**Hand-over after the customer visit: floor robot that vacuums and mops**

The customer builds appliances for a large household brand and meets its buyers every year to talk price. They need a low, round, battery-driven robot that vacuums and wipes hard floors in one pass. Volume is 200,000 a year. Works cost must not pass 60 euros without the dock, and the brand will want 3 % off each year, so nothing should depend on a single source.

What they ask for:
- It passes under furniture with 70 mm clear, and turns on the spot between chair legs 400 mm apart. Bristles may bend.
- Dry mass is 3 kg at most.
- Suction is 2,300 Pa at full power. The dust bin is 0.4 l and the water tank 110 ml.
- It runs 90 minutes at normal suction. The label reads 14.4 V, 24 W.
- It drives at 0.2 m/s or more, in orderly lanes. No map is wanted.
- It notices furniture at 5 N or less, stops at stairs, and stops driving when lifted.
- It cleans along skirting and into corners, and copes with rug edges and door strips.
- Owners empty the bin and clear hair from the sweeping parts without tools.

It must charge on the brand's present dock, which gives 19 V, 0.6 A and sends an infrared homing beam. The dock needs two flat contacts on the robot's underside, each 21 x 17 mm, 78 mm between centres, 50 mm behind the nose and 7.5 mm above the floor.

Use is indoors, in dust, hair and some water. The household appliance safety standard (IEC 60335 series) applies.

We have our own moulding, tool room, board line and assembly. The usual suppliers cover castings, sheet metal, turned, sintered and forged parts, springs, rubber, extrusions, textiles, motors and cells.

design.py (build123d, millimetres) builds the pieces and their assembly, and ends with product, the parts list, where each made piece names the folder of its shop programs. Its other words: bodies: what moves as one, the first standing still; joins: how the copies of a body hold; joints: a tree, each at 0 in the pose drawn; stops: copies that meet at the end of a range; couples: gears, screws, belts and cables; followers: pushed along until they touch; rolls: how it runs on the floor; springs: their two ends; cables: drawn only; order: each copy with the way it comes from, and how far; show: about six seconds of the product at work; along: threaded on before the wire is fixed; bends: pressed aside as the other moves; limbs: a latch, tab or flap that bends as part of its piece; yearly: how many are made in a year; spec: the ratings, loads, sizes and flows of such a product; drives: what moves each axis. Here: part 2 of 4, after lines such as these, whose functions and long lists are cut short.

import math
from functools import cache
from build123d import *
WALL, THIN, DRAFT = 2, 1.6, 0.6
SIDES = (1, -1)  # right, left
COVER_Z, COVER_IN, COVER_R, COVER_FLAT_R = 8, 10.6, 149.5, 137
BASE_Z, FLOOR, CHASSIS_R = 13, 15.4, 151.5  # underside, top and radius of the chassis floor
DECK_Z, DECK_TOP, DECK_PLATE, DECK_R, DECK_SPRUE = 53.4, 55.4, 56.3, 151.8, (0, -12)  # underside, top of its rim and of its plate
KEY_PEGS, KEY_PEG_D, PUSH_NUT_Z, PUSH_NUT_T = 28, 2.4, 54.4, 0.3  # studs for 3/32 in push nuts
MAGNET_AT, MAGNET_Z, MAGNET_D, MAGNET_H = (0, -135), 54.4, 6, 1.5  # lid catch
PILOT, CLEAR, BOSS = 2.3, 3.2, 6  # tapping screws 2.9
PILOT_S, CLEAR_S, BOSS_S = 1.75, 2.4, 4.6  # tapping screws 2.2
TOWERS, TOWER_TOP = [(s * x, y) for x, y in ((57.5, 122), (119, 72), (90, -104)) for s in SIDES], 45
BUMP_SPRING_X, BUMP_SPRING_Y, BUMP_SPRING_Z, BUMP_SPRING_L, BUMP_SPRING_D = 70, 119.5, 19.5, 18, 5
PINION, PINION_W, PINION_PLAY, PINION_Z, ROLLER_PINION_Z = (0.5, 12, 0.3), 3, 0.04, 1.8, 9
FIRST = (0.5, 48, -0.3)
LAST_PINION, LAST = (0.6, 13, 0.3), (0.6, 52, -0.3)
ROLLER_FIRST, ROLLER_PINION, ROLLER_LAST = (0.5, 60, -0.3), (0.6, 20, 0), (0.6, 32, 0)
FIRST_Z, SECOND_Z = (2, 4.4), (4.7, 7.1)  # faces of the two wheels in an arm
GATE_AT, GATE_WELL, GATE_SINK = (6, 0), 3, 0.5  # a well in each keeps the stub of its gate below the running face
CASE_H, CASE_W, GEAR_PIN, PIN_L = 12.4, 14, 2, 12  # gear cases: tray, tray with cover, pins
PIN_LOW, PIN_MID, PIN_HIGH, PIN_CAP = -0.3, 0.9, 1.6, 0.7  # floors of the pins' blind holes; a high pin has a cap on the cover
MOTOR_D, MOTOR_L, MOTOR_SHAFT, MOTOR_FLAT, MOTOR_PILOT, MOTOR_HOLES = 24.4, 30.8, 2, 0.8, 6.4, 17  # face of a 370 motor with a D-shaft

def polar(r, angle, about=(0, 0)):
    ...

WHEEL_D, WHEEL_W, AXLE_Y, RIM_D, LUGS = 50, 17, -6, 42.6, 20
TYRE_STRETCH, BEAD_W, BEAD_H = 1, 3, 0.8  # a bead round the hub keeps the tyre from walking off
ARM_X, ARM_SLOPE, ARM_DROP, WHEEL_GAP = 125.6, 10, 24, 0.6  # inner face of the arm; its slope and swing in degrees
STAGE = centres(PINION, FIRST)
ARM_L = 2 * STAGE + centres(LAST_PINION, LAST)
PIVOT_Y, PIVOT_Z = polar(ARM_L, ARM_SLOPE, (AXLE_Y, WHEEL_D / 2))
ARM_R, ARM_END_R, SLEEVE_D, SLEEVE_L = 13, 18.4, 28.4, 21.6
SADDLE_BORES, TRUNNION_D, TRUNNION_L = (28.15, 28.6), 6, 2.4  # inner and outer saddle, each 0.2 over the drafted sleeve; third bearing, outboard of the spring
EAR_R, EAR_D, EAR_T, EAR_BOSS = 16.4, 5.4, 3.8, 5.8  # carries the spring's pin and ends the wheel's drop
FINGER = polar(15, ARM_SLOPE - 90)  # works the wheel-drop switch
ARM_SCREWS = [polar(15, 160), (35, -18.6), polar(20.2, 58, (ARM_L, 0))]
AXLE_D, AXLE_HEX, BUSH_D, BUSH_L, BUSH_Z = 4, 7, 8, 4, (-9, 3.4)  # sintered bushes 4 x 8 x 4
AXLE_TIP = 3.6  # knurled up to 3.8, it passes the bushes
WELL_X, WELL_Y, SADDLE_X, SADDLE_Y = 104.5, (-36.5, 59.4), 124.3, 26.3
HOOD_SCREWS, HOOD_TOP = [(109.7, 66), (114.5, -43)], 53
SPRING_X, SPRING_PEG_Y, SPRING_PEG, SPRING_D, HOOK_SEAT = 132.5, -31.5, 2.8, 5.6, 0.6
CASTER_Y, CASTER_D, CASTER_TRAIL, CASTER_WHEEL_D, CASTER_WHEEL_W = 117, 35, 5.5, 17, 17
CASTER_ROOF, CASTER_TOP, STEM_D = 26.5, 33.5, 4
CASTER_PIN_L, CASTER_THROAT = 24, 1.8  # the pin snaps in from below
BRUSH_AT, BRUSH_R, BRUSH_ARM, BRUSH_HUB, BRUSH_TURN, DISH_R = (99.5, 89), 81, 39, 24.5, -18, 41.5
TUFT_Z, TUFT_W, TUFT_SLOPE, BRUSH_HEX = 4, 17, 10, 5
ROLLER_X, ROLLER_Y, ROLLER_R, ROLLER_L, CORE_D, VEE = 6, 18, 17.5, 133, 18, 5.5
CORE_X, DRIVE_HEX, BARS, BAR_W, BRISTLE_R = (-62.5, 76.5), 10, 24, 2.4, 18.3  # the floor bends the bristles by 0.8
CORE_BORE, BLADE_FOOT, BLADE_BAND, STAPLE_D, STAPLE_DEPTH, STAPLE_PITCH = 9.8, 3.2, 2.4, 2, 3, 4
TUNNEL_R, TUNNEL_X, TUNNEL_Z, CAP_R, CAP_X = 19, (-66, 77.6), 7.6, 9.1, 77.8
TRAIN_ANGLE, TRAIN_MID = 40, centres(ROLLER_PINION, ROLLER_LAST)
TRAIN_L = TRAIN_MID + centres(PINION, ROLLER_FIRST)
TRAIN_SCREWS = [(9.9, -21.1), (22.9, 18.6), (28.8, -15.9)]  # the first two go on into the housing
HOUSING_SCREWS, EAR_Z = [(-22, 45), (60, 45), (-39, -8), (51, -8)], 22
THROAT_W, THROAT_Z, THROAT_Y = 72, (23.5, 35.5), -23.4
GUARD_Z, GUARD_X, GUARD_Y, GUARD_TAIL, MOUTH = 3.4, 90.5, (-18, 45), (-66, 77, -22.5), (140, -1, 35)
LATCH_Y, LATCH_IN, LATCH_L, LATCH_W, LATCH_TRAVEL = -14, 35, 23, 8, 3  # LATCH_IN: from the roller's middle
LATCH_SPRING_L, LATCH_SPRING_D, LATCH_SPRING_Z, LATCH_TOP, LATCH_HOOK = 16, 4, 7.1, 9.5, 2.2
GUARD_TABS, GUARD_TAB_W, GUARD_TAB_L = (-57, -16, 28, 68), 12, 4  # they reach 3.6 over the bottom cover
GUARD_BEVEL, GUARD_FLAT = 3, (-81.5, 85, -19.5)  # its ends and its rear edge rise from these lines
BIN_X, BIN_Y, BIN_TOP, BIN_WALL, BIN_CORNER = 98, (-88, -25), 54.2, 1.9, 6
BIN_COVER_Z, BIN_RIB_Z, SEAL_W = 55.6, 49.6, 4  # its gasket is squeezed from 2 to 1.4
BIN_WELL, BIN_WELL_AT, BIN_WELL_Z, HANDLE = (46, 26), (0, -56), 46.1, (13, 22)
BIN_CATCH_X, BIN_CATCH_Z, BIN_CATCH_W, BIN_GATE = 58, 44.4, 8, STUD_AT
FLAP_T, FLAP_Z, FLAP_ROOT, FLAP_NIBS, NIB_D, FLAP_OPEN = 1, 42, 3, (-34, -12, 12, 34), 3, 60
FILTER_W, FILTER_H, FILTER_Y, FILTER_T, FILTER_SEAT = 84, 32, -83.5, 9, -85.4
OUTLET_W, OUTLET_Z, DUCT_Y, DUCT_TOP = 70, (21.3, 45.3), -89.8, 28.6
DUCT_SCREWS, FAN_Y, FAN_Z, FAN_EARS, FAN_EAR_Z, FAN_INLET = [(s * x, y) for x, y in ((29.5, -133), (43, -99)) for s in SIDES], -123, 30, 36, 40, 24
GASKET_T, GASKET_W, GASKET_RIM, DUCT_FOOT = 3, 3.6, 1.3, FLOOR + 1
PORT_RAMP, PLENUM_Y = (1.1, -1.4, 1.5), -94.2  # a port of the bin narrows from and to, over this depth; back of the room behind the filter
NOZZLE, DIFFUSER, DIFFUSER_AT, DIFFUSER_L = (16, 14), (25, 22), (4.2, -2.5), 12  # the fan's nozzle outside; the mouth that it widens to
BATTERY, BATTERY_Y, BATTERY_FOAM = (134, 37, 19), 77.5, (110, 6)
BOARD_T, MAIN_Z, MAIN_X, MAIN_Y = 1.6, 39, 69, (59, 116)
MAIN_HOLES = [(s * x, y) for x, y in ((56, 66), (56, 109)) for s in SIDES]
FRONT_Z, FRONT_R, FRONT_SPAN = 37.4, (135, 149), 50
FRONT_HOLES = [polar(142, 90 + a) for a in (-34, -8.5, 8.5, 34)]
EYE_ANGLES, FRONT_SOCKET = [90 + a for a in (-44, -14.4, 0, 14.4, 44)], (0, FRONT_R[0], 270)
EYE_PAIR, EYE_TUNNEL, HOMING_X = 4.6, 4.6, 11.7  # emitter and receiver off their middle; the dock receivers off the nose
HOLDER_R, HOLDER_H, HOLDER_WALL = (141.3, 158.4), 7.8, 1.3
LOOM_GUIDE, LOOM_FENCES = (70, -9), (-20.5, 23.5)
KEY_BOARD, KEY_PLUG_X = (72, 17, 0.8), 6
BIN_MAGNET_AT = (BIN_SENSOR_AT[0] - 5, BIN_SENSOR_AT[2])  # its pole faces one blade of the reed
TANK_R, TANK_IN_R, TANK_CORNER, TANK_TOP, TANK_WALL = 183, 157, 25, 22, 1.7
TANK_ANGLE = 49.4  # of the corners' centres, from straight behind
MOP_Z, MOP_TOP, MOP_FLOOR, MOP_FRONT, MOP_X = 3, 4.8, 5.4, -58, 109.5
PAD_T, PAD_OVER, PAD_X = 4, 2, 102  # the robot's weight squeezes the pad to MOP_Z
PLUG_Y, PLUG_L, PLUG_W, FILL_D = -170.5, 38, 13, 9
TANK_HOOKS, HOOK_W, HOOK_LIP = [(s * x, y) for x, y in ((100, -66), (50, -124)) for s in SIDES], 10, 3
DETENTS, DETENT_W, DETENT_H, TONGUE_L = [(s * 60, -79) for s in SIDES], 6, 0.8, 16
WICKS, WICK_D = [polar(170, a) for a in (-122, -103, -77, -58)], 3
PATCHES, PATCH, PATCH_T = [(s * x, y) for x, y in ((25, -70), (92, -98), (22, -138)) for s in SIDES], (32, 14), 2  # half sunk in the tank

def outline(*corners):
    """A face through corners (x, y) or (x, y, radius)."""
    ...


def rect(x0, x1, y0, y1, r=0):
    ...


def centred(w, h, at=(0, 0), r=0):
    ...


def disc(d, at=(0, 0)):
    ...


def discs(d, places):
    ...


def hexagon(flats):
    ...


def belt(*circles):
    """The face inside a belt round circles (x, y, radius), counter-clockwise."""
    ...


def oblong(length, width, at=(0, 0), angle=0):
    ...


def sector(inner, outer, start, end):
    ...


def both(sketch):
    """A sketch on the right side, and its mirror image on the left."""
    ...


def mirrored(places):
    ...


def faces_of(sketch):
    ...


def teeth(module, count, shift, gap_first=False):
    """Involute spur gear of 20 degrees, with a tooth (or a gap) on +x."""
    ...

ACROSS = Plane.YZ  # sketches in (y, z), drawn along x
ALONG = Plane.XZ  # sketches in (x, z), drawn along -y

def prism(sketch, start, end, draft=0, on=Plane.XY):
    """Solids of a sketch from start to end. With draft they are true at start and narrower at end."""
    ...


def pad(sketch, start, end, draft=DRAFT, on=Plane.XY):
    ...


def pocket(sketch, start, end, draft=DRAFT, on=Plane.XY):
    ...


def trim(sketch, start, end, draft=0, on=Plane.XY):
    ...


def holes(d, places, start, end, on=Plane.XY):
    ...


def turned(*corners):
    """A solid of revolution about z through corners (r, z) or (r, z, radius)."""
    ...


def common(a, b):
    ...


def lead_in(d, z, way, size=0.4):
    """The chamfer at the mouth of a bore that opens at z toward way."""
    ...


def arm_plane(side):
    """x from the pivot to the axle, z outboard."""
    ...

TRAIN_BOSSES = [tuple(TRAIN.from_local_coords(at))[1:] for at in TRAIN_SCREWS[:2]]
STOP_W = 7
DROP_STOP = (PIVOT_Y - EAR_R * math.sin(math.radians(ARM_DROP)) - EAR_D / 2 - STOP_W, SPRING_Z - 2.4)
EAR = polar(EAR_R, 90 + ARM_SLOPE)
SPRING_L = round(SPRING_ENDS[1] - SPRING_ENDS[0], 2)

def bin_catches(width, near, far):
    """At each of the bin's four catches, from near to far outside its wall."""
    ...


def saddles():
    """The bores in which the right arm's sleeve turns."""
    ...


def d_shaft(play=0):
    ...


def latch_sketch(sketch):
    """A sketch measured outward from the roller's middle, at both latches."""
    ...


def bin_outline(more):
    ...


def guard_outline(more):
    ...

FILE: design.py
# ================================================================ gear cases
def arm_outline(more=0):
    return belt((0, 0, ARM_R + more), (ARM_L, 0, ARM_END_R + more))


def train_outline(more=0):
    return belt((0, 0, 12.3 + more), (TRAIN_MID, -0.01, 17.7 + more), (TRAIN_L, 0, ARM_R + more), (TRAIN_MID, 0.01, 17.7 + more))


def train_plan():
    """The roller's gear case with its screw lugs."""
    return train_outline() + [belt((x, y, EAR_D / 2), (x, y * 0.7, EAR_D / 2)) for x, y in TRAIN_SCREWS]


def motor_face(x):
    """Pilot and screw holes for a 370 motor."""
    holes(MOTOR_PILOT + 0.1, [(x, 0)], -1, THIN)
    holes(2.7, [(x, s * MOTOR_HOLES / 2) for s in SIDES], -1, THIN)


def make_left_arm():
    """Gear case and swing arm in one. x runs from the pivot to the axle, z outboard."""
    pins, axle = [(STAGE, 0), (2 * STAGE, 0)], [(ARM_L, 0)]
    with BuildPart() as arm:
        pad(arm_outline() + discs(EAR_D, ARM_SCREWS + [FINGER]), 0, CASE_H)
        pad(belt((*polar(ARM_R - 1, 90 + ARM_SLOPE), EAR_D / 2), (*EAR, EAR_D / 2)), 0, EAR_T, 0)
        pad(disc(4.6, EAR), EAR_T, EAR_BOSS, 1)
        pad(disc(SLEEVE_D + 1.6) + disc(5, pins[0]), 0.8, -1.1, 0)
        pad(disc(SLEEVE_D), -1.1, -SLEEVE_L, 0.7)
        pocket(disc(MOTOR_D + 0.2), 0, -SLEEVE_L, -DRAFT)
        pocket(arm_outline(-1.5), CASE_H, THIN)
        pad(disc(11.4, axle[0]), THIN, BUSH_Z[1] + BUSH_L)
        pad(disc(11.6, axle[0]), 0, BUSH_Z[0])
        pad(disc(4.2, pins[1]), THIN, 4.6, 1)
        pad(disc(5, pins[0]), THIN, 1.9, 0)
        motor_face(0)
        for at, floor in zip((pins[0], EAR, pins[1]), (PIN_LOW, PIN_MID, PIN_HIGH)):
            holes(GEAR_PIN - 0.02, [at], floor, EAR_BOSS)
        for z in BUSH_Z:
            pocket(discs(5.5, axle), 0.4, z, -1)
            holes(BUSH_D - 0.06, axle, z, z + BUSH_L)
        for mouth, way in ((BUSH_Z[0], 1), (BUSH_Z[1] + BUSH_L, -1)):
            pocket(discs(BUSH_D + 0.55, axle), mouth, mouth + way * 1.3, 15)  # lead-in
        pocket(discs(PILOT_S, ARM_SCREWS + [FINGER]), CASE_H, 1.2)
    return arm.part


def make_left_arm_cover():
    with BuildPart() as cover:
        pad([arm_outline(), discs(EAR_D, ARM_SCREWS), belt((*polar(ARM_R - 1, 90 + ARM_SLOPE), EAR_D / 2), (*EAR, EAR_D / 2))], CASE_H, CASE_W, 0)
        pad((arm_outline(-1.6) - arm_outline(-2.7)) & rect(-20, ARM_L - 12, -20, 20), CASE_H, CASE_H - 1.5, 0)  # lapped seam
        pad(disc(4.6, (STAGE, 0)), CASE_H, 7.8, 1)
        pad(disc(4.6, EAR), CASE_H, 10.2, 1)
        pad(disc(3.6), CASE_H, PINION_Z + PINION_W + 0.4, 1)  # keeps the pinion on its flat
        pad(disc(5, (2 * STAGE, 0)), CASE_W, CASE_W + PIN_CAP, 0)
        pad(disc(TRUNNION_D), CASE_W, CASE_W + TRUNNION_L, 0)
        chamfer(cover.edges().group_by(Axis.Z)[-1], 0.3)
        pocket(disc(TRUNNION_D - 3.2), CASE_W + TRUNNION_L, CASE_W - 0.6, 0)
        for at, floor in (((STAGE, 0), PIN_LOW), (EAR, PIN_MID), ((2 * STAGE, 0), PIN_HIGH)):
            holes(GEAR_PIN + 0.05, [at], 7, floor + PIN_L + 0.2)
        holes(CLEAR_S, ARM_SCREWS, CASE_H, CASE_W)
    return cover.part


def make_right_arm():
    with BuildPart() as arm:
        add(make_left_arm().mirror(Plane.XZ))
    return arm.part


def make_right_arm_cover():
    with BuildPart() as cover:
        add(make_left_arm_cover().mirror(Plane.XZ))
    return cover.part


def make_right_wheel_housing():
    """Hood over the tyre, cap of the pivot, and both stops of the arm. The upper stop stands over the axle and bears on the deck."""
    (rear, front), roof = WELL_Y, HOOD_TOP - 1.8
    room = rect(WELL_X + WALL, SADDLE_X - WALL, rear + WALL, front - WALL) + rect(115, 130, rear + WALL, SADDLE_Y)
    with BuildPart() as hood:
        pad(rect(WELL_X, SADDLE_X, rear, front), PIVOT_Z, HOOD_TOP)
        trim(outline((rear - 0.1, 0), (front + 0.1, 0), (front + 0.1, HOOD_TOP + 0.1, 9), (rear - 0.1, HOOD_TOP + 0.1, 14)), 100, 130, 0, ACROSS)
        add(common(prism(room, PIVOT_Z, roof, DRAFT), prism(outline((rear + 1.9, 0), (front - 1.9, 0), (front - 1.9, roof + 0.1, 7), (rear + 1.9, roof + 0.1, 12)), 100, 130, 0, ACROSS)), mode=Mode.SUBTRACT)
        add(saddles(), mode=Mode.SUBTRACT)
        # ears, each between two gussets
        for (x, y), wall, way in zip(HOOD_SCREWS, (front - 1.2, rear + 1.2), (1, -1)):
            span = sorted((y + way, wall))
            pad(disc(7.6, (x, y)) + rect(x - 5, x + 5, *span), PIVOT_Z, PIVOT_Z + WALL, 0)
            slope = outline((wall, PIVOT_Z), (y + way, PIVOT_Z), (y + way, PIVOT_Z + WALL), (wall, PIVOT_Z + 10))
            for s in SIDES:
                add(common(prism(rect(x + s * 4.2 - 0.7, x + s * 4.2 + 0.7, *span), PIVOT_Z + 1, PIVOT_Z + 9, DRAFT), prism(slope, 100, 130, 0, ACROSS)))
        holes(CLEAR, HOOD_SCREWS, PIVOT_Z, PIVOT_Z + WALL)
        # stops
        y, z = DROP_STOP
        outer = ARM_X + EAR_T - 0.4
        pad(rect(SADDLE_X - 1.5, outer, y, y + STOP_W), z, z + 3, 0)
        pad(rect(SADDLE_X - WALL, outer, AXLE_Y - 9, AXLE_Y + 9), roof, DECK_Z, 0)
        post = prism(rect(ARM_X + 0.8, outer - 0.1, AXLE_Y - 6, AXLE_Y + 6), roof, PIVOT_Z, DRAFT)[0]
        add(post - prism(arm_outline(), -1, CASE_H, 0, arm_plane(1)))
    return hood.part


def make_left_wheel_housing():
    with BuildPart() as hood:
        add(make_right_wheel_housing().mirror(Plane.YZ))
    return hood.part


def make_pinion():
    with BuildPart() as pinion:
        pad(teeth(*PINION), 0, PINION_W, 0)
        pocket(d_shaft(PINION_PLAY), 0, PINION_W, 0)
    return pinion.part


def compound_gear(wheel, wheel_z, pinion, pinion_z, gaps_first, gate=None):
    with BuildPart() as gear:
        pad(teeth(*wheel, gaps_first[0]), *wheel_z, 0)
        pad(teeth(*pinion, gaps_first[1]), *pinion_z, 0)
        holes(GEAR_PIN + 0.15, [(0, 0)], 0, CASE_W)
        if gate:
            pocket(disc(GATE_WELL, gate), wheel_z[0], wheel_z[0] + GATE_SINK, 10)
    return gear.part


def make_first_gear():
    return compound_gear(FIRST, FIRST_Z, PINION, (FIRST_Z[1], 7.6), (True, False), GATE_AT)


def make_second_gear():
    return compound_gear(FIRST, SECOND_Z, LAST_PINION, (SECOND_Z[1], 12.2), (True, False), GATE_AT)


def make_axle_gear():
    low, high = BUSH_Z[1] + BUSH_L + 0.3, CASE_H - 0.3
    with BuildPart() as gear:
        pad(teeth(*LAST, True), low, high, 0)
        pocket(disc(25.4) - disc(11.4), high, low + WALL, 0)
        pocket(hexagon(AXLE_HEX + 0.1), high, high - 2.8, 0)
        holes(AXLE_D + 0.05, [(0, 0)], low, high)
    return gear.part


AXLE_Z = (-WHEEL_GAP - WHEEL_W + 0.4, BUSH_Z[0] - 0.8, CASE_H - 3.1, CASE_H - 0.3)  # tip, step, underside and top of the head
AXLE_SHANK = [(0, AXLE_Z[0]), (AXLE_TIP / 2 - 0.4, AXLE_Z[0]), (AXLE_TIP / 2, AXLE_Z[0] + 0.6), (AXLE_TIP / 2, AXLE_Z[1]), (AXLE_D / 2 - 0.02, AXLE_Z[1] + 0.5), (AXLE_D / 2 - 0.02, AXLE_Z[2])]


def make_axle():
    with BuildPart() as axle:
        add(turned(*AXLE_SHANK, (0, AXLE_Z[2])))
        pad(hexagon(AXLE_HEX), *AXLE_Z[2:], 0)
    return axle.part


# ================================================================ wheels and caster
HUB_KEYS = [Rot(0, 0, 90 * k) * centred(2.4, 2.4, (RIM_D / 2, 0)) for k in range(4)]
WHEEL_MID = -WHEEL_GAP - WHEEL_W / 2


def make_wheel_hub():
    web, seat = -WHEEL_GAP - WHEEL_W, RIM_D + TYRE_STRETCH
    with BuildPart() as hub:
        for s in SIDES:
            pad(disc(seat), WHEEL_MID, WHEEL_MID + s * WHEEL_W / 2, 0.5)
            pad(HUB_KEYS, WHEEL_MID, WHEEL_MID + s * WHEEL_W / 2, 0.5)  # key the tyre
            pad(disc(seat + 2 * BEAD_H), WHEEL_MID, WHEEL_MID + s * BEAD_W / 2, 1)
        pocket(disc(RIM_D - 2.7), -WHEEL_GAP, web + WALL, 1)
        pad([Rot(0, 0, 60 * k + 15) * centred(RIM_D - 1.8, 1.3) for k in range(3)], web + WALL, BUSH_Z[0] - 1)
        pad(disc(9), web + WALL, BUSH_Z[0] - 0.3)
        holes(AXLE_TIP - 0.08, [(0, 0)], web, 0)
        add(lead_in(AXLE_TIP - 0.08, BUSH_Z[0] - 0.3, 1), mode=Mode.SUBTRACT)
    return hub.part


def make_tyre():
    """A middle row of chevrons between two rows of slanted blocks."""
    half, base = WHEEL_W / 2, WHEEL_D / 2 - 1.4
    chevron = outline((-3.4, -3.3), (-1, 0), (-3.4, 3.3), (1.2, 3.3), (3.6, 0), (1.2, -3.3))
    blocks = [outline((1.4, s * 4.4), (6.4, s * 4.4), (4.4, s * half), (-0.6, s * half)) for s in SIDES]
    with BuildPart() as tyre:
        with PolarLocations(0, LUGS):
            pad([chevron, blocks], base - 1.2, WHEEL_D / 2 + 1, 0, ACROSS)
        pad(disc(2 * base), -half, half, 0)
        trim(disc(WHEEL_D), -half, half)
        pocket([disc(RIM_D), HUB_KEYS], -half, half, 0)
        pocket(disc(RIM_D + 2 * BEAD_H), -BEAD_W / 2 - 0.1, BEAD_W / 2 + 0.1, 0)  # takes the hub's bead
    return tyre.part


def make_caster_fork():
    """Roller and pin pull out downward, between two pairs of sprung fingers."""
    r, axle_z, half = CASTER_D / 2, CASTER_WHEEL_D / 2, CASTER_WHEEL_W / 2 + 0.4
    well = lambda more: centred(2 * (half + more), CASTER_WHEEL_D + 1.6 + 2 * more, (0, CASTER_TRAIL), 3.5 + more)
    bowl, roof = turned((0, 5.5), (12.5, 5.5, 3), (r, 10.5, 3), (r + 0.15, 20), (0, 20)), CASTER_WHEEL_D + 1
    with BuildPart() as fork:
        add(bowl)
        cheeks = centred(40, 9.4, (0, CASTER_TRAIL))
        hollow = turned((0, 7.3), (11.8, 7.3, 2), (r - 1.7, 11.3, 2), (r - 1.5, 20), (0, 20)) - prism(well(THIN + 0.2), 5, 21, DRAFT) - prism(cheeks, 5, 11.6, 2)
        add(max(hollow.solids(), key=lambda s: s.volume), mode=Mode.SUBTRACT)
        pad(disc(8), 19, CASTER_ROOF - 1.2)
        pocket(well(0), 5, roof)
        holes(STEM_D - 0.12, [(0, 0)], roof, CASTER_ROOF)
        reach, t = CASTER_PIN_L / 2 + 0.2, CASTER_THROAT / 2
        mouth = outline((-t - 0.5, -3.5), (t + 0.5, -3.5), (t, -1.6), (t, 0), (-t, 0), (-t, -1.6))
        pocket(Pos(CASTER_TRAIL, axle_z) * (disc(GEAR_PIN + 0.04) + mouth), 0.5 - reach, reach - 0.5, 0, ACROSS)
        pocket(both(centred(5, 6.8, (reach - 2.5, CASTER_TRAIL)) - centred(2 * reach - 2.2, 4.6, (0, CASTER_TRAIL))), 5, axle_z + 1.6)
        pocket([centred(0.8, 9, (x, -11.5)) for x in (-6.5, 0, 6.5)], 5, 6.1, 0)
    return fork.part


def make_caster_roller():
    r, half = CASTER_WHEEL_D / 2, CASTER_WHEEL_W / 2
    with BuildPart() as roller:
        with BuildSketch(Plane.XZ):
            with BuildLine():
                ThreePointArc((r - 2, -half), (r, 0), (r - 2, half))
                Polyline((r - 2, half), (1.1, half), (1.1, -half), (r - 2, -half))
            make_face()
        revolve(axis=Axis.Z)
        for s in SIDES:
            pocket(disc(10.4) - disc(5), s * half, s * 1, 1)
    return roller.part


STEM_Z = (CASTER_WHEEL_D + 1.4, CASTER_ROOF - 1.2, CASTER_ROOF, CASTER_TOP + 0.2, CASTER_TOP + 0.85, CASTER_TOP + 3)  # foot, collar, groove, top
STEM_COLLAR, STEM_GROOVE = 7, 3.2  # groove for an E-clip DIN 6799 3.2


def make_caster_stem():
    with BuildPart() as stem:
        pad(disc(STEM_D), STEM_Z[0], STEM_Z[5], 0)
        chamfer(stem.edges().filter_by(GeomType.CIRCLE), 0.3)
        pad(disc(STEM_COLLAR), *STEM_Z[1:3], 0)
        pocket(disc(STEM_COLLAR) - disc(STEM_GROOVE), *STEM_Z[3:5], 0)
    return stem.part


# ================================================================ side brushes
def tuft_line(r):
    """A point of the line along which a tuft leaves its arm."""
    return r, TUFT_Z + (BRUSH_ARM - r) * math.tan(math.radians(TUFT_SLOPE))


def along_line(line, half):
    return outline(*[(r, z - half) for r, z in line], *[(r, z + half) for r, z in line[::-1]])


def tuft_root():
    return prism(along_line([tuft_line(BRUSH_ARM - 7), tuft_line(BRUSH_ARM)], 0.7), -1.7, 1.7, 0, ALONG)


TUFT_FREE = [tuft_line(BRUSH_ARM), tuft_line(BRUSH_R)]  # as moulded, its tips reach 4 below the floor
TUFT_BENT = [tuft_line(BRUSH_ARM), (48, 2.5), (58, 1.3), (68, 0.7), (BRUSH_R, 0.5)]  # as the floor bends it


def make_side_brush():
    r = BRUSH_HUB / 2
    side = along_line([(8, 7.3), (14, 7.1), tuft_line(BRUSH_ARM - 9), tuft_line(BRUSH_ARM)], 1.7)
    with BuildPart() as brush:
        add(turned((0, 4), (5, 4, 8), (r, 7, 3), (r, 11.6), (0, 11.6)))
        with PolarLocations(0, 3):
            pad(side, -2.6, 2.6, 0, ALONG)
        add(turned((4.6, 6), (r - 1.7, 8.4), (r - 1.6, 11.6), (4.5, 11.6)), mode=Mode.SUBTRACT)
        pocket(hexagon(BRUSH_HEX + 0.15), 11.6, 8.6, 0)
        holes(6.5, [(0, 0)], 4, 6.8)
        holes(2.7, [(0, 0)], 4, 9)
        with PolarLocations(0, 3):
            add(tuft_root(), mode=Mode.SUBTRACT)
    return brush.part


def make_tuft(line=TUFT_BENT):
    """A bundle of bristles, drawn as seven strands."""
    strands = [outline((BRUSH_ARM, k * 0.4 - 0.5), (BRUSH_R - abs(k) * 0.15, k * TUFT_W / 7 - 1.05), (BRUSH_R - abs(k) * 0.15, k * TUFT_W / 7 + 1.05), (BRUSH_ARM, k * 0.4 + 0.5)) for k in range(-3, 4)]
    with BuildPart() as tuft:
        pad(strands[0] + strands[1:], -6, 6, 0)
        trim(along_line(line, 0.7), -10, 10, 0, ALONG)
        add(tuft_root())
    return tuft.part


# ================================================================ roller
def vee(width, more=0):
    """A blade's or bristle row's line along the roller, in (around, along)."""
    half = ROLLER_L / 2 + more
    line = [(-VEE, -half), (VEE, 0), (-VEE, half)]
    return outline(*[(a - width / 2, b) for a, b in line], *[(a + width / 2, b) for a, b in line[::-1]])


def row(width, inner, outer, draft=0):
    """A strip that stands on +x, between two radii."""
    return common(prism(vee(width), 0, outer + 1, draft, ACROSS), prism(disc(2 * outer) - disc(2 * inner), -80, 80))


def blade_roots():
    """The grooves for the feet of both blades, and for the two bands round the core that tie them together."""
    r, end = CORE_D / 2, ROLLER_L / 2 + 0.4
    foot = common(row(BLADE_FOOT, r - 1.5, r + 0.5), prism(disc(2 * CORE_D), 1 - end, end - 1))[0]
    bands = [turned((r + 1, s * end), (r - 1.3, s * (end - 0.2)), (r - 1.3, s * (end - BLADE_BAND + 0.2)), (r + 1, s * (end - BLADE_BAND))) for s in SIDES]
    return [foot, Rot(0, 0, 180) * foot, *bands]


STAPLES = [z for z in range(-60, 61, STAPLE_PITCH) if abs(z) != BARS]


def staples(d):
    """The roots of the tufts in a row on +x."""
    places = [(VEE * (1 - 4 * abs(z) / ROLLER_L), z) for z in STAPLES]
    root = turned((0, 0), (d / 2 - 0.5, 0), (d / 2, 0.5), (d / 2, STAPLE_DEPTH + 2), (0, STAPLE_DEPTH + 2))
    return [ACROSS.location * Pos(y, z, math.sqrt(CORE_D ** 2 / 4 - y * y) - STAPLE_DEPTH) * root for y, z in places]


def make_roller_core():
    """About z, which runs to the right from the roller's middle."""
    left, right = (x - ROLLER_X for x in CORE_X)
    with BuildPart() as core:
        pad(disc(CORE_D), left, right, 0)
        pocket(hexagon(DRIVE_HEX + 0.3), left, left + 6, 0.5)
        pocket(disc(CORE_BORE), left, -1, 0.5)
        pocket(disc(CORE_BORE), right, 1, 0.5)
        holes(10.94, [(0, 0)], right - 5, right)  # seat of a 685 bearing
        add(blade_roots(), mode=Mode.SUBTRACT)
        with PolarLocations(0, 2, 90):
            add(staples(STAPLE_D), mode=Mode.SUBTRACT)
    return core.part


def bar_slits():
    return [prism(disc(40) - disc(23), s * BARS - BAR_W / 2 - 1, s * BARS + BAR_W / 2 + 1)[0] for s in SIDES]


def make_roller_blade():
    """Both blades, moulded onto the core in one shot."""
    with BuildPart() as blade:
        add(blade_roots())
        trim(disc(CORE_D), -80, 80)
        with PolarLocations(0, 2):
            add(row(2.4, CORE_D / 2 - 1, ROLLER_R - 0.5, DRAFT)[0] - bar_slits())
    return blade.part

def make_bristle_row():
    end = STAPLES[-1] + STAPLE_PITCH / 2
    with BuildPart() as bristles:
        add(row(2.5, CORE_D / 2 + 0.5, BRISTLE_R))
        trim(disc(2 * BRISTLE_R + 1), -end, end)
        add(staples(STAPLE_D + 0.06))
        add(bar_slits(), mode=Mode.SUBTRACT)
        gaps = [z + STAPLE_PITCH / 2 for z in STAPLES[:-1] if z + STAPLE_PITCH in STAPLES]
        pocket([outline((12, z), (BRISTLE_R + 0.2, z - 0.7), (BRISTLE_R + 0.2, z + 0.7)) for z in gaps], -12, 12, 0, ALONG)
    return bristles.part


def make_roller_cap():
    """About z like the core; its flat rests on the guard."""
    face, bearing = CAP_X - ROLLER_X, CORE_X[1] - ROLLER_X
    with BuildPart() as cap:
        pad(disc(2 * CAP_R) + rect(0, CAP_R, -CAP_R, CAP_R), face, face + 4, 1)
        pocket(disc(2 * CAP_R - 4), face + 4, face + WALL, 0)
        pad(disc(6.6), face, bearing, 0)
        pad(disc(5.03), bearing, bearing - 5, 0)
        chamfer(cap.edges().group_by(Axis.Z)[0], 0.3)
        holes(2.4, [(0, 0)], face + WALL, bearing - 3.5)
    return cap.part


def arch(r, low=TUNNEL_Z):
    """The section of a tunnel over the roller, its walls spreading downward."""
    spread = (ROLLER_R - low) * math.tan(math.radians(1))
    a, b = (ROLLER_Y - r, ROLLER_R), (ROLLER_Y + r, ROLLER_R)
    feet = [b, (b[0] + spread, low), (a[0] - spread, low), a]
    return Face(Wire([Edge.make_three_point_arc(b, (ROLLER_Y, ROLLER_R + r), a), *[Edge.make_line(p, q) for p, q in zip(feet, feet[1:])]]))


def throat(more=0):
    return rect(ROLLER_X - THROAT_W / 2 - more, ROLLER_X + THROAT_W / 2 + more, THROAT_Z[0] - more, THROAT_Z[1] + more, 3 + more)


def gasket_rim(port):
    """It stands round a gasket, and takes the drag of the bin off its glue."""
    return port(GASKET_W + 1.1) - port(GASKET_W + 0.05)


def make_roller_housing():
    (left, right), wall, end = TUNNEL_X, 1.8, CAP_X + 9
    between = lambda r, x0, x1: common(prism(arch(r), -100, 100, 0, ACROSS), prism(rect(x0, x1, -20, 60), TUNNEL_Z, 45, DRAFT))
    (top_y, top_z), (front_y, front_z) = TRAIN_BOSSES
    with BuildPart() as housing:
        add(between(TUNNEL_R + wall, left - 2, right + wall + 0.2) + between(CAP_R + 0.2 + wall, 0, end + wall))
        pad(outline(*[(ROLLER_Y + s * (TUNNEL_R + wall + more), z) for s, more, z in ((1, 0.25, TUNNEL_Z), (1, 0.45, EAR_Z + 1), (-1, 0.45, EAR_Z + 1), (-1, 0.25, TUNNEL_Z))]), left, right + 0.5, 0, ACROSS)
        trim(rect(left, 100, -50, 60), 0, 50)
        pad(rect(ROLLER_X - THROAT_W / 2 - wall, ROLLER_X + THROAT_W / 2 + wall, THROAT_Y - 1, ROLLER_Y - 4), THROAT_Z[0] - wall, THROAT_Z[1] + wall)
        pad(rect(ROLLER_X - THROAT_W / 2 - 6, ROLLER_X + THROAT_W / 2 + 6, THROAT_Y - 1, THROAT_Y + WALL), THROAT_Z[0] - 4.8, THROAT_Z[1] + 4.8)
        trim(rect(-100, 100, THROAT_Y, 60), 0, 50)
        pad(gasket_rim(throat), -THROAT_Y, GASKET_RIM - THROAT_Y, 0, ALONG)
        pad([centred(THIN, 10, (x, ROLLER_Y)) for x in LOOM_FENCES], ROLLER_R + TUNNEL_R + 0.5, 50)  # keep the looms off the lid's hinges
        pad([belt((x, y, 4), (x, ROLLER_Y + math.copysign(TUNNEL_R - 2, y), 4)) for x, y in HOUSING_SCREWS], EAR_Z, EAR_Z + WALL, 0)
        holes(CLEAR, HOUSING_SCREWS, EAR_Z, EAR_Z + WALL)
        pad(belt((top_y, top_z, BOSS_S / 2), (top_y, top_z - 6, BOSS_S / 2 + 0.1)), left, left + 9, 0, ACROSS)
        pad(disc(BOSS_S, (front_y, front_z)), left, left + 9, 0, ACROSS)
        pad(rect(ROLLER_Y + TUNNEL_R, front_y, front_z - 1.4, front_z + 1.4), left, left + 2.8, 0, ACROSS)
        add(between(TUNNEL_R, left + wall - 0.2, right + 0.2) + between(CAP_R + 0.2, 0, end + 0.1), mode=Mode.SUBTRACT)
        pocket(throat(), -THROAT_Y, -ROLLER_Y + 4.5, DRAFT, ALONG)
        holes(PILOT_S, TRAIN_BOSSES, left, left + 8, ACROSS)
        pocket(arch(9.2, 0), left, left + 4, 0, ACROSS)
    return housing.part


ROLLER_BUSH, IDLER_SEAT = (12, 15, 5), 4


def make_roller_case():
    """x runs from the roller to its motor, z outboard."""
    with BuildPart() as case:
        pad(train_plan(), 0, CASE_H)
        pocket(train_outline(-1.5), CASE_H, THIN)
        pad(disc(18.2), 0, 3)
        pad(disc(18.2), 0, -2.9)
        holes(ROLLER_BUSH[0] + 1, [(0, 0)], -2.9, 3)
        pad(disc(5, (TRAIN_MID, 0)), THIN, IDLER_SEAT, 0)
        holes(ROLLER_BUSH[1] - 0.08, [(0, 0)], -2, 3)
        pocket(disc(ROLLER_BUSH[1] + 0.5), 3, 0.4, 7)  # lead-in
        motor_face(TRAIN_L)
        holes(GEAR_PIN - 0.02, [(TRAIN_MID, 0)], PIN_HIGH, IDLER_SEAT)
        pocket(discs(CLEAR_S, TRAIN_SCREWS[:2]), 0, CASE_H, -DRAFT)
        pocket(discs(PILOT_S, TRAIN_SCREWS[2:]), CASE_H, 1.2)
    return case.part


def make_roller_case_cover():
    with BuildPart() as cover:
        pad(train_plan(), CASE_H, CASE_W, 0)
        pad((train_outline(-1.6) - train_outline(-2.7)) - centred(24, 50, (TRAIN_MID, 0)), CASE_H, CASE_H - 1.5, 0)  # lapped seam
        pad(disc(4, (-5, 0)), CASE_H, 8.3, 1)  # keeps the last gear in
        pad(disc(5, (TRAIN_MID, 0)), CASE_W, CASE_W + PIN_CAP, 0)
        holes(GEAR_PIN + 0.05, [(TRAIN_MID, 0)], CASE_H, PIN_HIGH + PIN_L + 0.2)
        holes(CLEAR_S, TRAIN_SCREWS, CASE_H, CASE_W)
    return cover.part


def make_roller_idler():
    with BuildPart() as gear:
        add(compound_gear(ROLLER_FIRST, (8.7, 12.1), ROLLER_PINION, (3.2, 8.7), (True, False)))
        pocket(disc(25) - disc(7), 12.1, 10.5, 0)
        holes(5.6, [(0, 0)], 3.2, IDLER_SEAT + 0.2)
    return gear.part


def make_roller_gear():
    with BuildPart() as gear:
        pad(teeth(*ROLLER_LAST, True), 3.2, 8.1, 0)
        pad(disc(ROLLER_BUSH[0] - 0.15), 3.2, -2.6, 0)
        pad(hexagon(DRIVE_HEX), -2.6, -8, 1)
        pocket(disc(7), 8.1, -6, 2)
    return gear.part


def guard_ramp(up, top=BASE_Z + 1):
    """What lies above the guard's sole, which rises to the front, the rear and both ends."""
    (left, right, rear), sole, rise = GUARD_FLAT, GUARD_Z + up, GUARD_Z + up + 2 * GUARD_BEVEL
    back = 2 * GUARD_TAIL[2] - rear + up / 2.5
    along = outline((back, top), (back, rise), (rear + up / 2.5, sole), (33 - up / 5, sole, 12), (47, COVER_Z + 1 + up), (47, top))
    across = outline((-2 * GUARD_X - left, top), (-2 * GUARD_X - left, rise), (left, sole), (right, sole), (2 * GUARD_X - right, rise), (2 * GUARD_X - right, top))
    return common(prism(along, -100, 100, 0, ACROSS), prism(across, -50, 30, 0, ALONG))


def latch_trough(more):
    """The room of a latch and its spring, outward from the roller's middle."""
    spring = rect(LATCH_IN - LATCH_SPRING_L - more, LATCH_IN, LATCH_Y - 2.3 - more, LATCH_Y + 2.3 + more)
    return spring + rect(LATCH_IN - LATCH_TRAVEL - more, LATCH_IN + LATCH_L + more, LATCH_Y - LATCH_W / 2 - 0.2 - more, LATCH_Y + LATCH_W / 2 + 0.2 + more)


def make_guard():
    (width, rear, front), top, plate = MOUTH, BASE_Z, GUARD_Z + THIN
    y, z, tip = GUARD_Y[1] - 1, COVER_IN + 0.1, GUARD_Y[1] + GUARD_TAB_L
    with BuildPart() as guard:
        add(common(prism(guard_outline(0), top, GUARD_Z, 1), guard_ramp(0)))
        add(common(prism(guard_outline(-1.5), top, GUARD_Z, 1), guard_ramp(THIN)), mode=Mode.SUBTRACT)
        pocket(rect(-81, -65, 36, 50), COVER_Z + 2.9, top, 0)  # clears the gear case
        for x in GUARD_TABS:
            pad(outline((y, z), (tip, z), (tip, z + 1.2), (GUARD_Y[1], z + WALL), (y, z + WALL)), x - GUARD_TAB_W / 2, x + GUARD_TAB_W / 2, 0, ACROSS)
        # seals on the roller housing, holds the scraper, locks the roller's cap
        pad(rect(ROLLER_X - width / 2, ROLLER_X + width / 2, rear - 5.4, rear), plate, TUNNEL_Z - 0.1, 0)
        pad(centred(3, 14, (CAP_X + 2, ROLLER_Y)), plate, ROLLER_R - CAP_R - 0.1)
        pad(centred(WALL, 14, (CAP_X + 5.3, ROLLER_Y)), plate, top)
        # closed troughs of the latches
        pad(latch_sketch(latch_trough(1.4) - latch_trough(0)), plate, LATCH_TOP)
        pocket(latch_sketch(rect(LATCH_IN + 1, LATCH_IN + 19, LATCH_Y - 3.2, LATCH_Y + 3.2)), GUARD_Z, plate, 0)
        # mouth between the crossbars, scraper slot, shallow panels
        edges = [-width / 2, -BARS - BAR_W / 2, -BARS + BAR_W / 2, BARS - BAR_W / 2, BARS + BAR_W / 2, width / 2]
        pocket([rect(ROLLER_X + a, ROLLER_X + b, rear, front) for a, b in zip(edges[::2], edges[1::2])], GUARD_Z - 0.1, plate + 1.3, 0)
        pocket(centred(width - 4, 1.4, (ROLLER_X, rear - 2.6)), GUARD_Z, GUARD_Z + 2.8, 0)
        panels = [centred(6.4, 20, (x, 0.5)) - centred(4.4, 18, (x, 0.5)) for x in (-69, 81)]
        pocket([panels, rect(-84, -76.5, -16, 11), rect(-84, -76.5, 24, 32)], GUARD_Z, GUARD_Z + 0.4, 0)
    return guard.part


def make_latch():
    """x runs outward from its inner end."""
    low, hook = GUARD_Z + THIN + 0.1, FLOOR + 0.1
    with BuildPart() as latch:
        pad(rect(0, LATCH_L, -LATCH_W / 2, LATCH_W / 2), low, low + 2.8, 0)
        pocket(rect(8, 17, -2.6, 2.6, 0.5), low, low + 1.7, 0)
        post = outline((LATCH_L - 2.6, low + 2.8), (LATCH_L, low + 2.8), (LATCH_L + 0.1, hook), (LATCH_L + LATCH_HOOK, hook), (LATCH_L + LATCH_HOOK, hook + 0.6), (LATCH_L - 0.7, hook + 4), (LATCH_L - 2.3, hook + 4))
        add(common(prism(post, -4, 4, 0, ALONG), prism(centred(80, 5.8), low + 2.8, hook + 5, DRAFT)))
        pad(rect(-2.6, 0, -1, 1), LATCH_SPRING_Z - 1, low + 2.8, 0)  # spring peg
    return latch.part


def make_latch_cover():
    """Welded onto its trough, it shuts latch and spring in. It lies like the latch; its rails hold the latch down."""
    end, half = LATCH_L - LATCH_TRAVEL - 3.2, LATCH_W / 2 + 0.1
    with BuildPart() as cover:
        pad((Pos(-LATCH_IN, -LATCH_Y) * latch_trough(1.3)) & rect(-20, end, -10, 10), LATCH_TOP, LATCH_TOP + 1.4, 0)
        pad([rect(0.1 - LATCH_TRAVEL, end, *sorted((s * half, s * (half - 1.3)))) for s in SIDES], LATCH_TOP, GUARD_Z + THIN + 3, 0)
    return cover.part


SCRAPER = [(-0.85, 6.2), (-0.85, 2.4), (6, 0.4), (6.3, 1.2), (0.85, 3.1), (0.85, 6.2)]  # section, about its slot, which squeezes it by 18 %
SCRAPER_L = MOUTH[0] - 4.2


def make_scraper():
    with BuildPart() as scraper:
        pad(outline(*SCRAPER), -SCRAPER_L / 2, SCRAPER_L / 2, 0, ACROSS)
    return scraper.part


# ================================================================ bin and air path
def outlet(more=0):
    return rect(-OUTLET_W / 2 - more, OUTLET_W / 2 + more, OUTLET_Z[0] - more, OUTLET_Z[1] + more, 3 + more)


def bin_port(port, y, way):
    """An opening through the wall at y, inward along way. Its edges are ramps of 30 degrees, which slide over the gasket."""
    wide, narrow, depth = PORT_RAMP
    rings = [ALONG.location * Pos(0, 0, -y - way * step) * port(more).outer_wire() for more, step in ((wide, 0), (narrow, depth), (narrow, 3.5))]
    return Solid.make_loft(rings, True)


BIN_MAGNET_Y = BIN_Y[0] + 0.4
FLAP = Pos(ROLLER_X, BIN_Y[1] - BIN_WALL - (BIN_TOP - FLAP_Z) * math.tan(math.radians(1)), FLAP_Z) * Rot(89, 0, 0)  # on the inside of the front wall


def make_bin():
    """Holds 0.4 l, its filter included."""
    floor, x, front = FLOOR + BIN_WALL, FILTER_W / 2 + 0.1, FILTER_Y + FILTER_T + 0.1
    guide = outline((x, BIN_Y[0] + 1), (x + WALL, BIN_Y[0] + 1), (x + WALL, front + WALL), (x - 2.5, front + WALL), (x - 2.5, front), (x, front))
    with BuildPart() as dust_bin:
        pad(bin_outline(0), BIN_TOP, FLOOR, 1)
        fillet(dust_bin.edges().group_by(Axis.Z)[0], 1.5)
        pocket(bin_outline(-BIN_WALL), BIN_TOP, floor, 1)
        pad(both(guide), floor, BIN_RIB_Z - 1, 0.5)
        pad(rect(-x - 1, x + 1, BIN_Y[0] + 1, FILTER_SEAT), floor, floor + FILTER_H + 0.5, 0.5)  # seat of the filter's gasket
        pad(rect(BIN_MAGNET_AT[0] - 4, BIN_MAGNET_AT[0] + 4, BIN_Y[0] + 1, BIN_Y[0] + 3.4), floor, BIN_MAGNET_AT[1] + 5)
        for y, way in zip(BIN_Y, (-1, 1)):
            catch = outline((y - way * 0.5, BIN_CATCH_Z), (y + way * 0.8, BIN_CATCH_Z), (y + way * 0.8, BIN_CATCH_Z + 0.5), (y - way * 0.5, BIN_CATCH_Z + 2.8))
            for s in SIDES:
                pad(catch, s * (BIN_CATCH_X - BIN_CATCH_W / 2 + 0.3), s * (BIN_CATCH_X + BIN_CATCH_W / 2 - 0.3), 0, ACROSS)
        pocket(discs(NIB_D, [(ROLLER_X + x, FLAP_Z) for x in FLAP_NIBS]), -BIN_Y[1] - 1, -BIN_Y[1] + 4, 0, ALONG)
        add([bin_port(throat, BIN_Y[1], -1), bin_port(outlet, BIN_Y[0], 1)], mode=Mode.SUBTRACT)
        pocket(disc(MAGNET_D + 0.1, BIN_MAGNET_AT), -BIN_Y[0] + 1, -BIN_MAGNET_Y - MAGNET_H, 0, ALONG)
    return dust_bin.part


def make_bin_cover():
    """The bin's handle stands in its well. A finger lifts each loop off its catch."""
    top, rib = BIN_COVER_Z + BIN_WALL, -SEAL_W - 0.2
    with BuildPart() as cover:
        pad(bin_outline(0), BIN_COVER_Z, top, 0)
        pad(bin_outline(rib) - bin_outline(rib - THIN), BIN_COVER_Z, BIN_RIB_Z)
        pad(centred(60, THIN, (0, FILTER_Y + FILTER_T + THIN / 2 - 0.05)), BIN_COVER_Z, BIN_RIB_Z - 2)  # holds the filter against its seat
        pad(centred(BIN_WELL[0] + 2 * THIN, BIN_WELL[1] + 2 * THIN, BIN_WELL_AT, 5), BIN_COVER_Z, BIN_WELL_Z - THIN, 2)
        pocket(centred(*BIN_WELL, BIN_WELL_AT, 3.4), top, BIN_WELL_Z, 2)
        pad(centred(HANDLE[0] + 2.2, BIN_WELL[1], BIN_WELL_AT) - centred(HANDLE[0] + 0.2, HANDLE[1] + 0.2, BIN_WELL_AT), BIN_WELL_Z, BIN_WELL_Z + 1, 0)  # locates the handle
        pad(bin_catches(BIN_CATCH_W + 6, -0.5, 1.6), BIN_COVER_Z, top, 0)
        pad(bin_catches(BIN_CATCH_W + 6, 0.1, 1.6), BIN_COVER_Z, BIN_CATCH_Z - 2.1)
        pocket(bin_catches(BIN_CATCH_W + 0.3, -0.6, 2.2), top, BIN_CATCH_Z - 0.1)
    return cover.part


def make_bin_handle():
    """Finger and thumb hook under its head; its foot is welded into the well."""
    half, high = HANDLE[0] / 2, BIN_COVER_Z + BIN_WALL - BIN_WELL_Z
    side = [(half, 0), (half, THIN), (1.1, THIN, 1), (1.1, high - WALL, 1), (half, high - WALL, 0.6), (half, high, 0.6)]
    with BuildPart() as handle:
        for s in SIDES:
            pad(outline(*side, *[(-x, *rest) for x, *rest in side[::-1]]), 0, s * HANDLE[1] / 2, 0.5, ALONG)
    return handle.part


def flat_piece(sketch, thickness):
    with BuildPart() as piece:
        pad(sketch, 0, thickness, 0)
    return piece.part


def make_bin_gasket():
    return flat_piece(bin_outline(0) - bin_outline(-SEAL_W), 2)


def make_bin_flap():
    """It lies on the wall over the inlet and keeps the dust in; the air bends it open. Its nibs are pulled through the wall."""
    r, wall = NIB_D / 2, -BIN_WALL - 0.05
    with BuildPart() as flap:
        pad(rect(-THROAT_W / 2 - 3, THROAT_W / 2 + 3, THROAT_Z[0] - 3 - FLAP_Z, 3.5, 1), 0, FLAP_T, 0)
        add([Pos(x, 0) * turned((0, 0), (r + 0.15, 0), (r + 0.15, wall), (r + 0.5, wall), (r + 0.5, wall - 0.3), (r - 0.3, wall - 0.8), (0, wall - 0.8)) for x in FLAP_NIBS])
    return flap.part


def make_filter_frame():
    """Its back, on z = 0, carries the gasket; pleats and screen are potted in from the front."""
    with BuildPart() as frame:
        pad(centred(FILTER_W, FILTER_H), 0, FILTER_T)
        pocket(centred(FILTER_W - 3.2, FILTER_H - 3.2), FILTER_T, 1.2)
        pocket([centred(24, FILTER_H - 2 * SEAL_W, (x, 0), 2) for x in (-26, 0, 26)], 0, 1.2, 0)
    return frame.part


def make_filter_gasket():
    return flat_piece(centred(FILTER_W - 0.6, FILTER_H - 0.2, r=1) - centred(FILTER_W - 2 * SEAL_W, FILTER_H - 2 * SEAL_W, r=1), GASKET_T)


def make_filter_screen():
    return flat_piece(centred(FILTER_W - 3.5, FILTER_H - 3.5), 0.3)


def make_filter_pleats():
    w, count = FILTER_W - 3.5, 40
    line = [(-w / 2 + k * w / count, 6.2 * (k % 2)) for k in range(count + 1)]
    with BuildPart() as pleats:
        pad(outline(*line, *[(x, z + 1) for x, z in line[::-1]]), -(FILTER_H - 3.5) / 2, (FILTER_H - 3.5) / 2, 0, ALONG)
    return pleats.part


def duct_plan(m):
    return outline((-37 - m, DUCT_Y + m - 0.2), (-37 - m, -99, 5), (-20 - m * 0.7, -141 - m, 8 + m), (20 + m * 0.7, -141 - m, 8 + m), (37 + m, -99, 5), (37 + m, DUCT_Y + m - 0.2))


def duct_ears():
    return [belt((x, y, 4), (x * 0.7, FAN_Y + (y - FAN_Y) * 0.7, 4)) for x, y in DUCT_SCREWS]


def make_fan_duct():
    """Its mouth is as large as the filter; the air falls through the hood behind it and runs under the fan."""
    with BuildPart() as duct:
        pad(duct_plan(0), DUCT_FOOT, DUCT_TOP, 1)
        pad(rect(-OUTLET_W / 2 - 6, OUTLET_W / 2 + 6, DUCT_Y - WALL, DUCT_Y + 1), DUCT_FOOT, OUTLET_Z[1] + 4.8)
        pad(rect(-OUTLET_W / 2 - 1.7, OUTLET_W / 2 + 1.7, PLENUM_Y - 1.7, DUCT_Y - 1), DUCT_TOP - 1, OUTLET_Z[1] + 1.7)
        trim(rect(-50, 50, -150, DUCT_Y), 0, 50)
        pad(gasket_rim(outlet), -DUCT_Y, -DUCT_Y - GASKET_RIM, 0, ALONG)
        pad(duct_ears(), EAR_Z, EAR_Z + WALL, 0)
        pocket(duct_plan(-1.7), DUCT_FOOT, DUCT_TOP - 1.7, 1)
        holes(CLEAR, DUCT_SCREWS, EAR_Z, EAR_Z + WALL)
        holes(FAN_INLET + 2, [(0, FAN_Y)], FLOOR, DUCT_TOP)
        pocket(outlet(), -DUCT_Y, -PLENUM_Y, DRAFT, ALONG)
    return duct.part


def make_throat_gasket():
    return flat_piece(throat(GASKET_W) - throat(), GASKET_T)


def make_outlet_gasket():
    return flat_piece(outlet(GASKET_W) - outlet(), GASKET_T)


def make_fan_gasket():
    return flat_piece(disc(FAN_INLET + 11) - disc(FAN_INLET + 2), 2)


def make_duct_gasket():
    return flat_piece((duct_plan(1) & rect(-50, 50, -150, DUCT_Y)) + rect(-OUTLET_W / 2 - 6, OUTLET_W / 2 + 6, DUCT_Y - WALL - 1, DUCT_Y), 1.5)


def funnel(throat_more, mouth_more):
    """From the fan's nozzle on z = 0 to the mouth of the exhaust duct."""
    ends = [centred(NOZZLE[0] + 2 * throat_more, NOZZLE[1] + 2 * throat_more), Pos(0, 0, DIFFUSER_L) * centred(DIFFUSER[0] + 2 * mouth_more, DIFFUSER[1] + 2 * mouth_more, DIFFUSER_AT)]
    return Solid.make_loft([end.outer_wire() for end in ends], True)


def make_exhaust_duct():
    """Slows the air to a quarter before it passes the foam."""
    with BuildPart() as duct:
        add(funnel(1.5, 1.4))
        pad(centred(NOZZLE[0] + 3, NOZZLE[1] + 3), 0, -3, 0)
        pocket(centred(NOZZLE[0] + 0.1, NOZZLE[1] + 0.1), -3, 0, 0)
        add(funnel(-1.4, 0), mode=Mode.SUBTRACT)
    return duct.part


def make_exhaust_foam():
    return flat_piece(centred(DIFFUSER[0] + 2, DIFFUSER[1] + 2, DIFFUSER_AT, 1), 4)


def make_battery_foam():
    """A narrow strip holds the pack up in its bay without bowing the bottom cover."""
    return flat_piece(centred(*BATTERY_FOAM, r=2), 4)


# ================================================================ tank and pad
def tank_plan(more, *front):
    """The rear arc and its round corners, closed by the right half's front corners and their mirror images."""
    r, corner = TANK_R + more, TANK_CORNER + more
    centre = polar(TANK_R - TANK_CORNER, TANK_ANGLE - 90)
    arc = [polar(corner, a, centre) for a in (TANK_ANGLE - 90, 10, 62)]
    left = lambda points: [(-x, y) for x, y in points[::-1]]
    chain = [arc[2], *front, *left([arc[2], *front])]
    return Face(Wire([Edge.make_three_point_arc(*left(arc[:1]), (0, -r), arc[0]), Edge.make_three_point_arc(*arc),
                      *[Edge.make_line(p, q) for p, q in zip(chain, chain[1:])], Edge.make_three_point_arc(*left(arc))]))


def crescent(more):
    return tank_plan(more, (60, -45)) - disc(2 * (TANK_IN_R - more))


def mop_plan(more):
    return tank_plan(more, (MOP_X + more, -70.5 + more * 0.6), (MOP_X + more, MOP_FRONT + more))


def make_tank_top():
    """With its base it holds 110 ml."""
    plug = (0, PLUG_Y)
    with BuildPart() as room:
        pad(tank_plan(-TANK_WALL, (60, -45)), MOP_TOP, TANK_TOP - TANK_WALL, 1)
        fillet(room.edges().group_by(Axis.Z)[-1].filter_by(GeomType.CIRCLE), 2.5)
        pocket(disc(2 * (TANK_IN_R + TANK_WALL)), MOP_TOP, TANK_TOP, -1)
    with BuildPart() as tank:
        pad(tank_plan(0, (60, -45)), MOP_TOP, TANK_TOP, 1)
        fillet(tank.edges().group_by(Axis.Z)[-1].filter_by(GeomType.CIRCLE), 4.2)
        pocket(disc(2 * TANK_IN_R), MOP_TOP, TANK_TOP, -1)
        add(room.part, mode=Mode.SUBTRACT)
        pad((oblong(PLUG_L + 8, PLUG_W + 3, plug) - oblong(PLUG_L + 5, PLUG_W + 0.6, plug)) & rect(-30, 30, -177.5, -160), TANK_TOP - 0.5, TANK_TOP + 0.7, 0)
        pad(disc(4.5, (-34, -167)), TANK_TOP, TANK_TOP + 0.8, 0)
        pad(disc(FILL_D + 3, plug), TANK_TOP - TANK_WALL, TANK_TOP - 3, 0)
        holes(FILL_D, [plug], 10, TANK_TOP)
        holes(3, [(-13, PLUG_Y)], 10, TANK_TOP)
        holes(1, [(-34, -167)], 10, TANK_TOP + 1)  # vent
    return tank.part


def make_tank_base():
    inside = mop_plan(0) & disc(2 * (TANK_IN_R - 4))
    ribs = [centred(1.6, 200, (x, -100)) for x in (-90, -30, 30, 90)] + [centred(300, 1.6, (0, y)) for y in (-86, -110)]
    with BuildPart() as base:
        pad(mop_plan(0), MOP_Z, MOP_TOP, 0)
        pad(inside - [rect(x - 8, x + 8, y - 5, y + TONGUE_L + 1) for x, y in DETENTS], MOP_TOP, MOP_FLOOR, 0)  # keeps the pad flat
        pad(crescent(-TANK_WALL - 0.1) - crescent(-TANK_WALL - 1.3), MOP_TOP, MOP_TOP + 1.4, 0)  # tongue of the weld
        pad([inside - (mop_plan(-1.4) & disc(2 * (TANK_IN_R - 5.4))), [r & inside for r in ribs]], MOP_TOP, COVER_Z - 0.4, 0)
        # the wicks meter the water: 21 mm2 of felt, 3 long, empty the tank in about 100 minutes
        pad(discs(WICK_D + 3, WICKS), MOP_TOP, MOP_Z + 3, 0)
        holes(WICK_D - 0.4, WICKS, MOP_Z, MOP_Z + 3)
        pocket([centred(PATCH[0] + 0.6, PATCH[1] + 0.6, at, 2.3) for at in PATCHES], MOP_Z, MOP_Z + PATCH_T / 2, 0)  # the pad lies flat on the plate
        pocket(both([rect(x, x + 0.9, MOP_FRONT - 9, MOP_FRONT - 1) for x in (MOP_X - 3.6, MOP_X - 1.8)]), MOP_Z, MOP_Z + 0.5, 0)
        # the tank slides forward onto four hooks, until two sprung tongues click in
        for x, y in TANK_HOOKS:
            z, tip = COVER_IN + 0.1, y + 1 + HOOK_LIP
            pad(centred(HOOK_W, WALL, (x, y)), MOP_TOP, z, 0.5)
            pad(outline((y - 0.9, z), (y, z), (y, MOP_TOP), (y + 1, MOP_TOP), (y + 1.1, z), (tip - 1, z), (tip, z + 0.6), (tip, z + WALL), (y - 0.9, z + WALL)), x - HOOK_W / 2 + 0.1, x + HOOK_W / 2 - 0.1, 0, ACROSS)
            pocket(rect(x - HOOK_W / 2 - 0.3, x + HOOK_W / 2 + 0.3, y + 1, tip + 0.5), MOP_Z, MOP_FLOOR, 0)
        for x, y in DETENTS:
            half = DETENT_W / 2
            pad(centred(DETENT_W, 3, (x, y)), MOP_TOP, COVER_Z, 0)
            pad(outline((y - 1.5, COVER_Z), (y + 1.5, COVER_Z), (y + 1.5 - DETENT_H, COVER_Z + DETENT_H), (y - 1.5 + DETENT_H, COVER_Z + DETENT_H)), x - half, x + half, 0, ACROSS)
            pocket(rect(x - half - 2.2, x + half + 2.2, y - 3.5, y + TONGUE_L) - rect(x - half - 1, x + half + 1, y - 2.3, y + TONGUE_L + 1), MOP_Z, MOP_TOP, 0)
        pad(discs(3, mirrored([(90, -86), (30, -86), (30, -110), (30, -130)])), MOP_TOP, COVER_Z)  # bear on the bottom cover
    return base.part


def make_tank_plug():
    with BuildPart() as plug:
        pad(oblong(PLUG_L, PLUG_W), 0, 1.2, 0)
        pocket(oblong(13, 9) - oblong(11.6, 7.6), 1.2, 0.9, 0)
        r = FILL_D / 2
        add(turned((r - 1.3, 0), (r + 0.3, 0), (r + 0.3, -3.05), (r + 0.7, -3.3), (r - 0.2, -4.6), (r - 1.3, -4.6)))  # with a bead under the neck
        add(Pos(-13, 0) * turned((0, 0), (1.7, 0), (1.7, -TANK_WALL - 0.05), (2.2, -TANK_WALL - 0.05), (1, -3.6), (0, -3.6)))  # tether
        holes(1.4, [(-13, 0)], 1.2, 0.4)
    return plug.part


def make_mop_pad():
    """Drawn at its free thickness. Squeezed by 1, it takes 3 to 4 N; the wheel springs give way before it can take more."""
    plan = tank_plan(PAD_OVER, (PAD_X + 3, -72.5), (PAD_X, MOP_FRONT))
    inner = [v for v in plan.vertices() if abs(v.Y + 72.5) < 0.01]
    plan = plan.fillet_2d(12, inner)
    return flat_piece(plan.fillet_2d(2, plan.vertices().group_by(Axis.Y)[-1]), PAD_T)


def make_wick():
    return flat_piece(disc(WICK_D), 4)


def make_hook_patch():
    return flat_piece(centred(*PATCH, r=2), PATCH_T)


# ================================================================ boards
def main_board_sketch():
    (rear, front), x = MAIN_Y, MAIN_X
    return outline((-x, rear, 2), (x, rear, 2), (x, front - 6), (x - 6, front), (6 - x, front), (-x, front - 6)) - discs(CLEAR_S, MAIN_HOLES)


def make_main_board():
    return flat_piece(main_board_sketch(), BOARD_T)


def make_front_board():
    return flat_piece(sector(*FRONT_R, 90 - FRONT_SPAN, 90 + FRONT_SPAN) - discs(CLEAR_S, FRONT_HOLES) - discs(12.2, TOWERS[:2]), BOARD_T)


def make_sensor_holder():
    """Black, on the front board. Every emitter and receiver looks through a tunnel of its own, so that the band reflects none into another.
    The block at the nose shades each dock receiver from the other side."""
    (inner, outer), half, top = HOLDER_R, EYE_PAIR + EYE_TUNNEL / 2 + HOLDER_WALL, HOLDER_H + HOLDER_WALL
    at_eyes = lambda sketch: [Rot(0, 0, a) * face for a in EYE_ANGLES for face in faces_of(sketch)]
    with BuildPart() as holder:
        pad([sector(inner + 0.2, FRONT_R[1], EYE_ANGLES[0], EYE_ANGLES[-1]), discs(6.4, FRONT_HOLES)], 0, THIN, 0)
        pad(at_eyes(rect(inner, outer - 0.2, -half, half)), 0, top)
        pad([rect(-HOMING_X - 4.8, HOMING_X + 4.8, inner, FRONT_R[1]), rect(1 - HOMING_X, HOMING_X - 1, inner, outer - 0.2)], 0, top)
        pocket(at_eyes([rect(inner - 2, outer + 1, s * EYE_PAIR - EYE_TUNNEL / 2, s * EYE_PAIR + EYE_TUNNEL / 2) for s in SIDES]), 0, HOLDER_H)
        pocket(at_eyes(rect(inner + HOLDER_WALL, outer - 1.5, -1.1, 1.1)), 0, HOLDER_H)
        pocket(both(rect(HOMING_X - 3.4, HOMING_X + 3.4, inner - 2, FRONT_R[1] + 0.6)), 0, HOLDER_H)
        holes(CLEAR_S, FRONT_HOLES, 0, THIN)
    return holder.part


def make_key_board():
    return flat_piece(centred(*KEY_BOARD[:2], r=1) - discs(2.7, mirrored([(KEY_PEGS / 2, 0)])), KEY_BOARD[2])


# ================================================================ springs: plain tubes of their fitted length
# A wheel spring's hooks go round peg and pin, 4.8 beyond the tube: it pulls with 20 N, which is 7 N at the tyre
WHEEL_SPRING = dict(wire=0.9, outer=SPRING_D, active_coils=54, free_length=57, fitted_length=SPRING_L, ends="hooks")
BUMPER_SPRING = dict(wire=0.4, outer=BUMP_SPRING_D, active_coils=14, free_length=23, fitted_length=BUMP_SPRING_L, ends="closed")
LATCH_SPRING = dict(wire=0.4, outer=LATCH_SPRING_D, active_coils=14, free_length=20, fitted_length=LATCH_SPRING_L, ends="closed")


def coil(wire, outer, fitted_length, **_):
    return flat_piece(disc(outer) - disc(outer - 2 * wire), fitted_length)


def make_wheel_spring():
    return coil(**WHEEL_SPRING)


def make_bumper_spring():
    return coil(**BUMPER_SPRING)
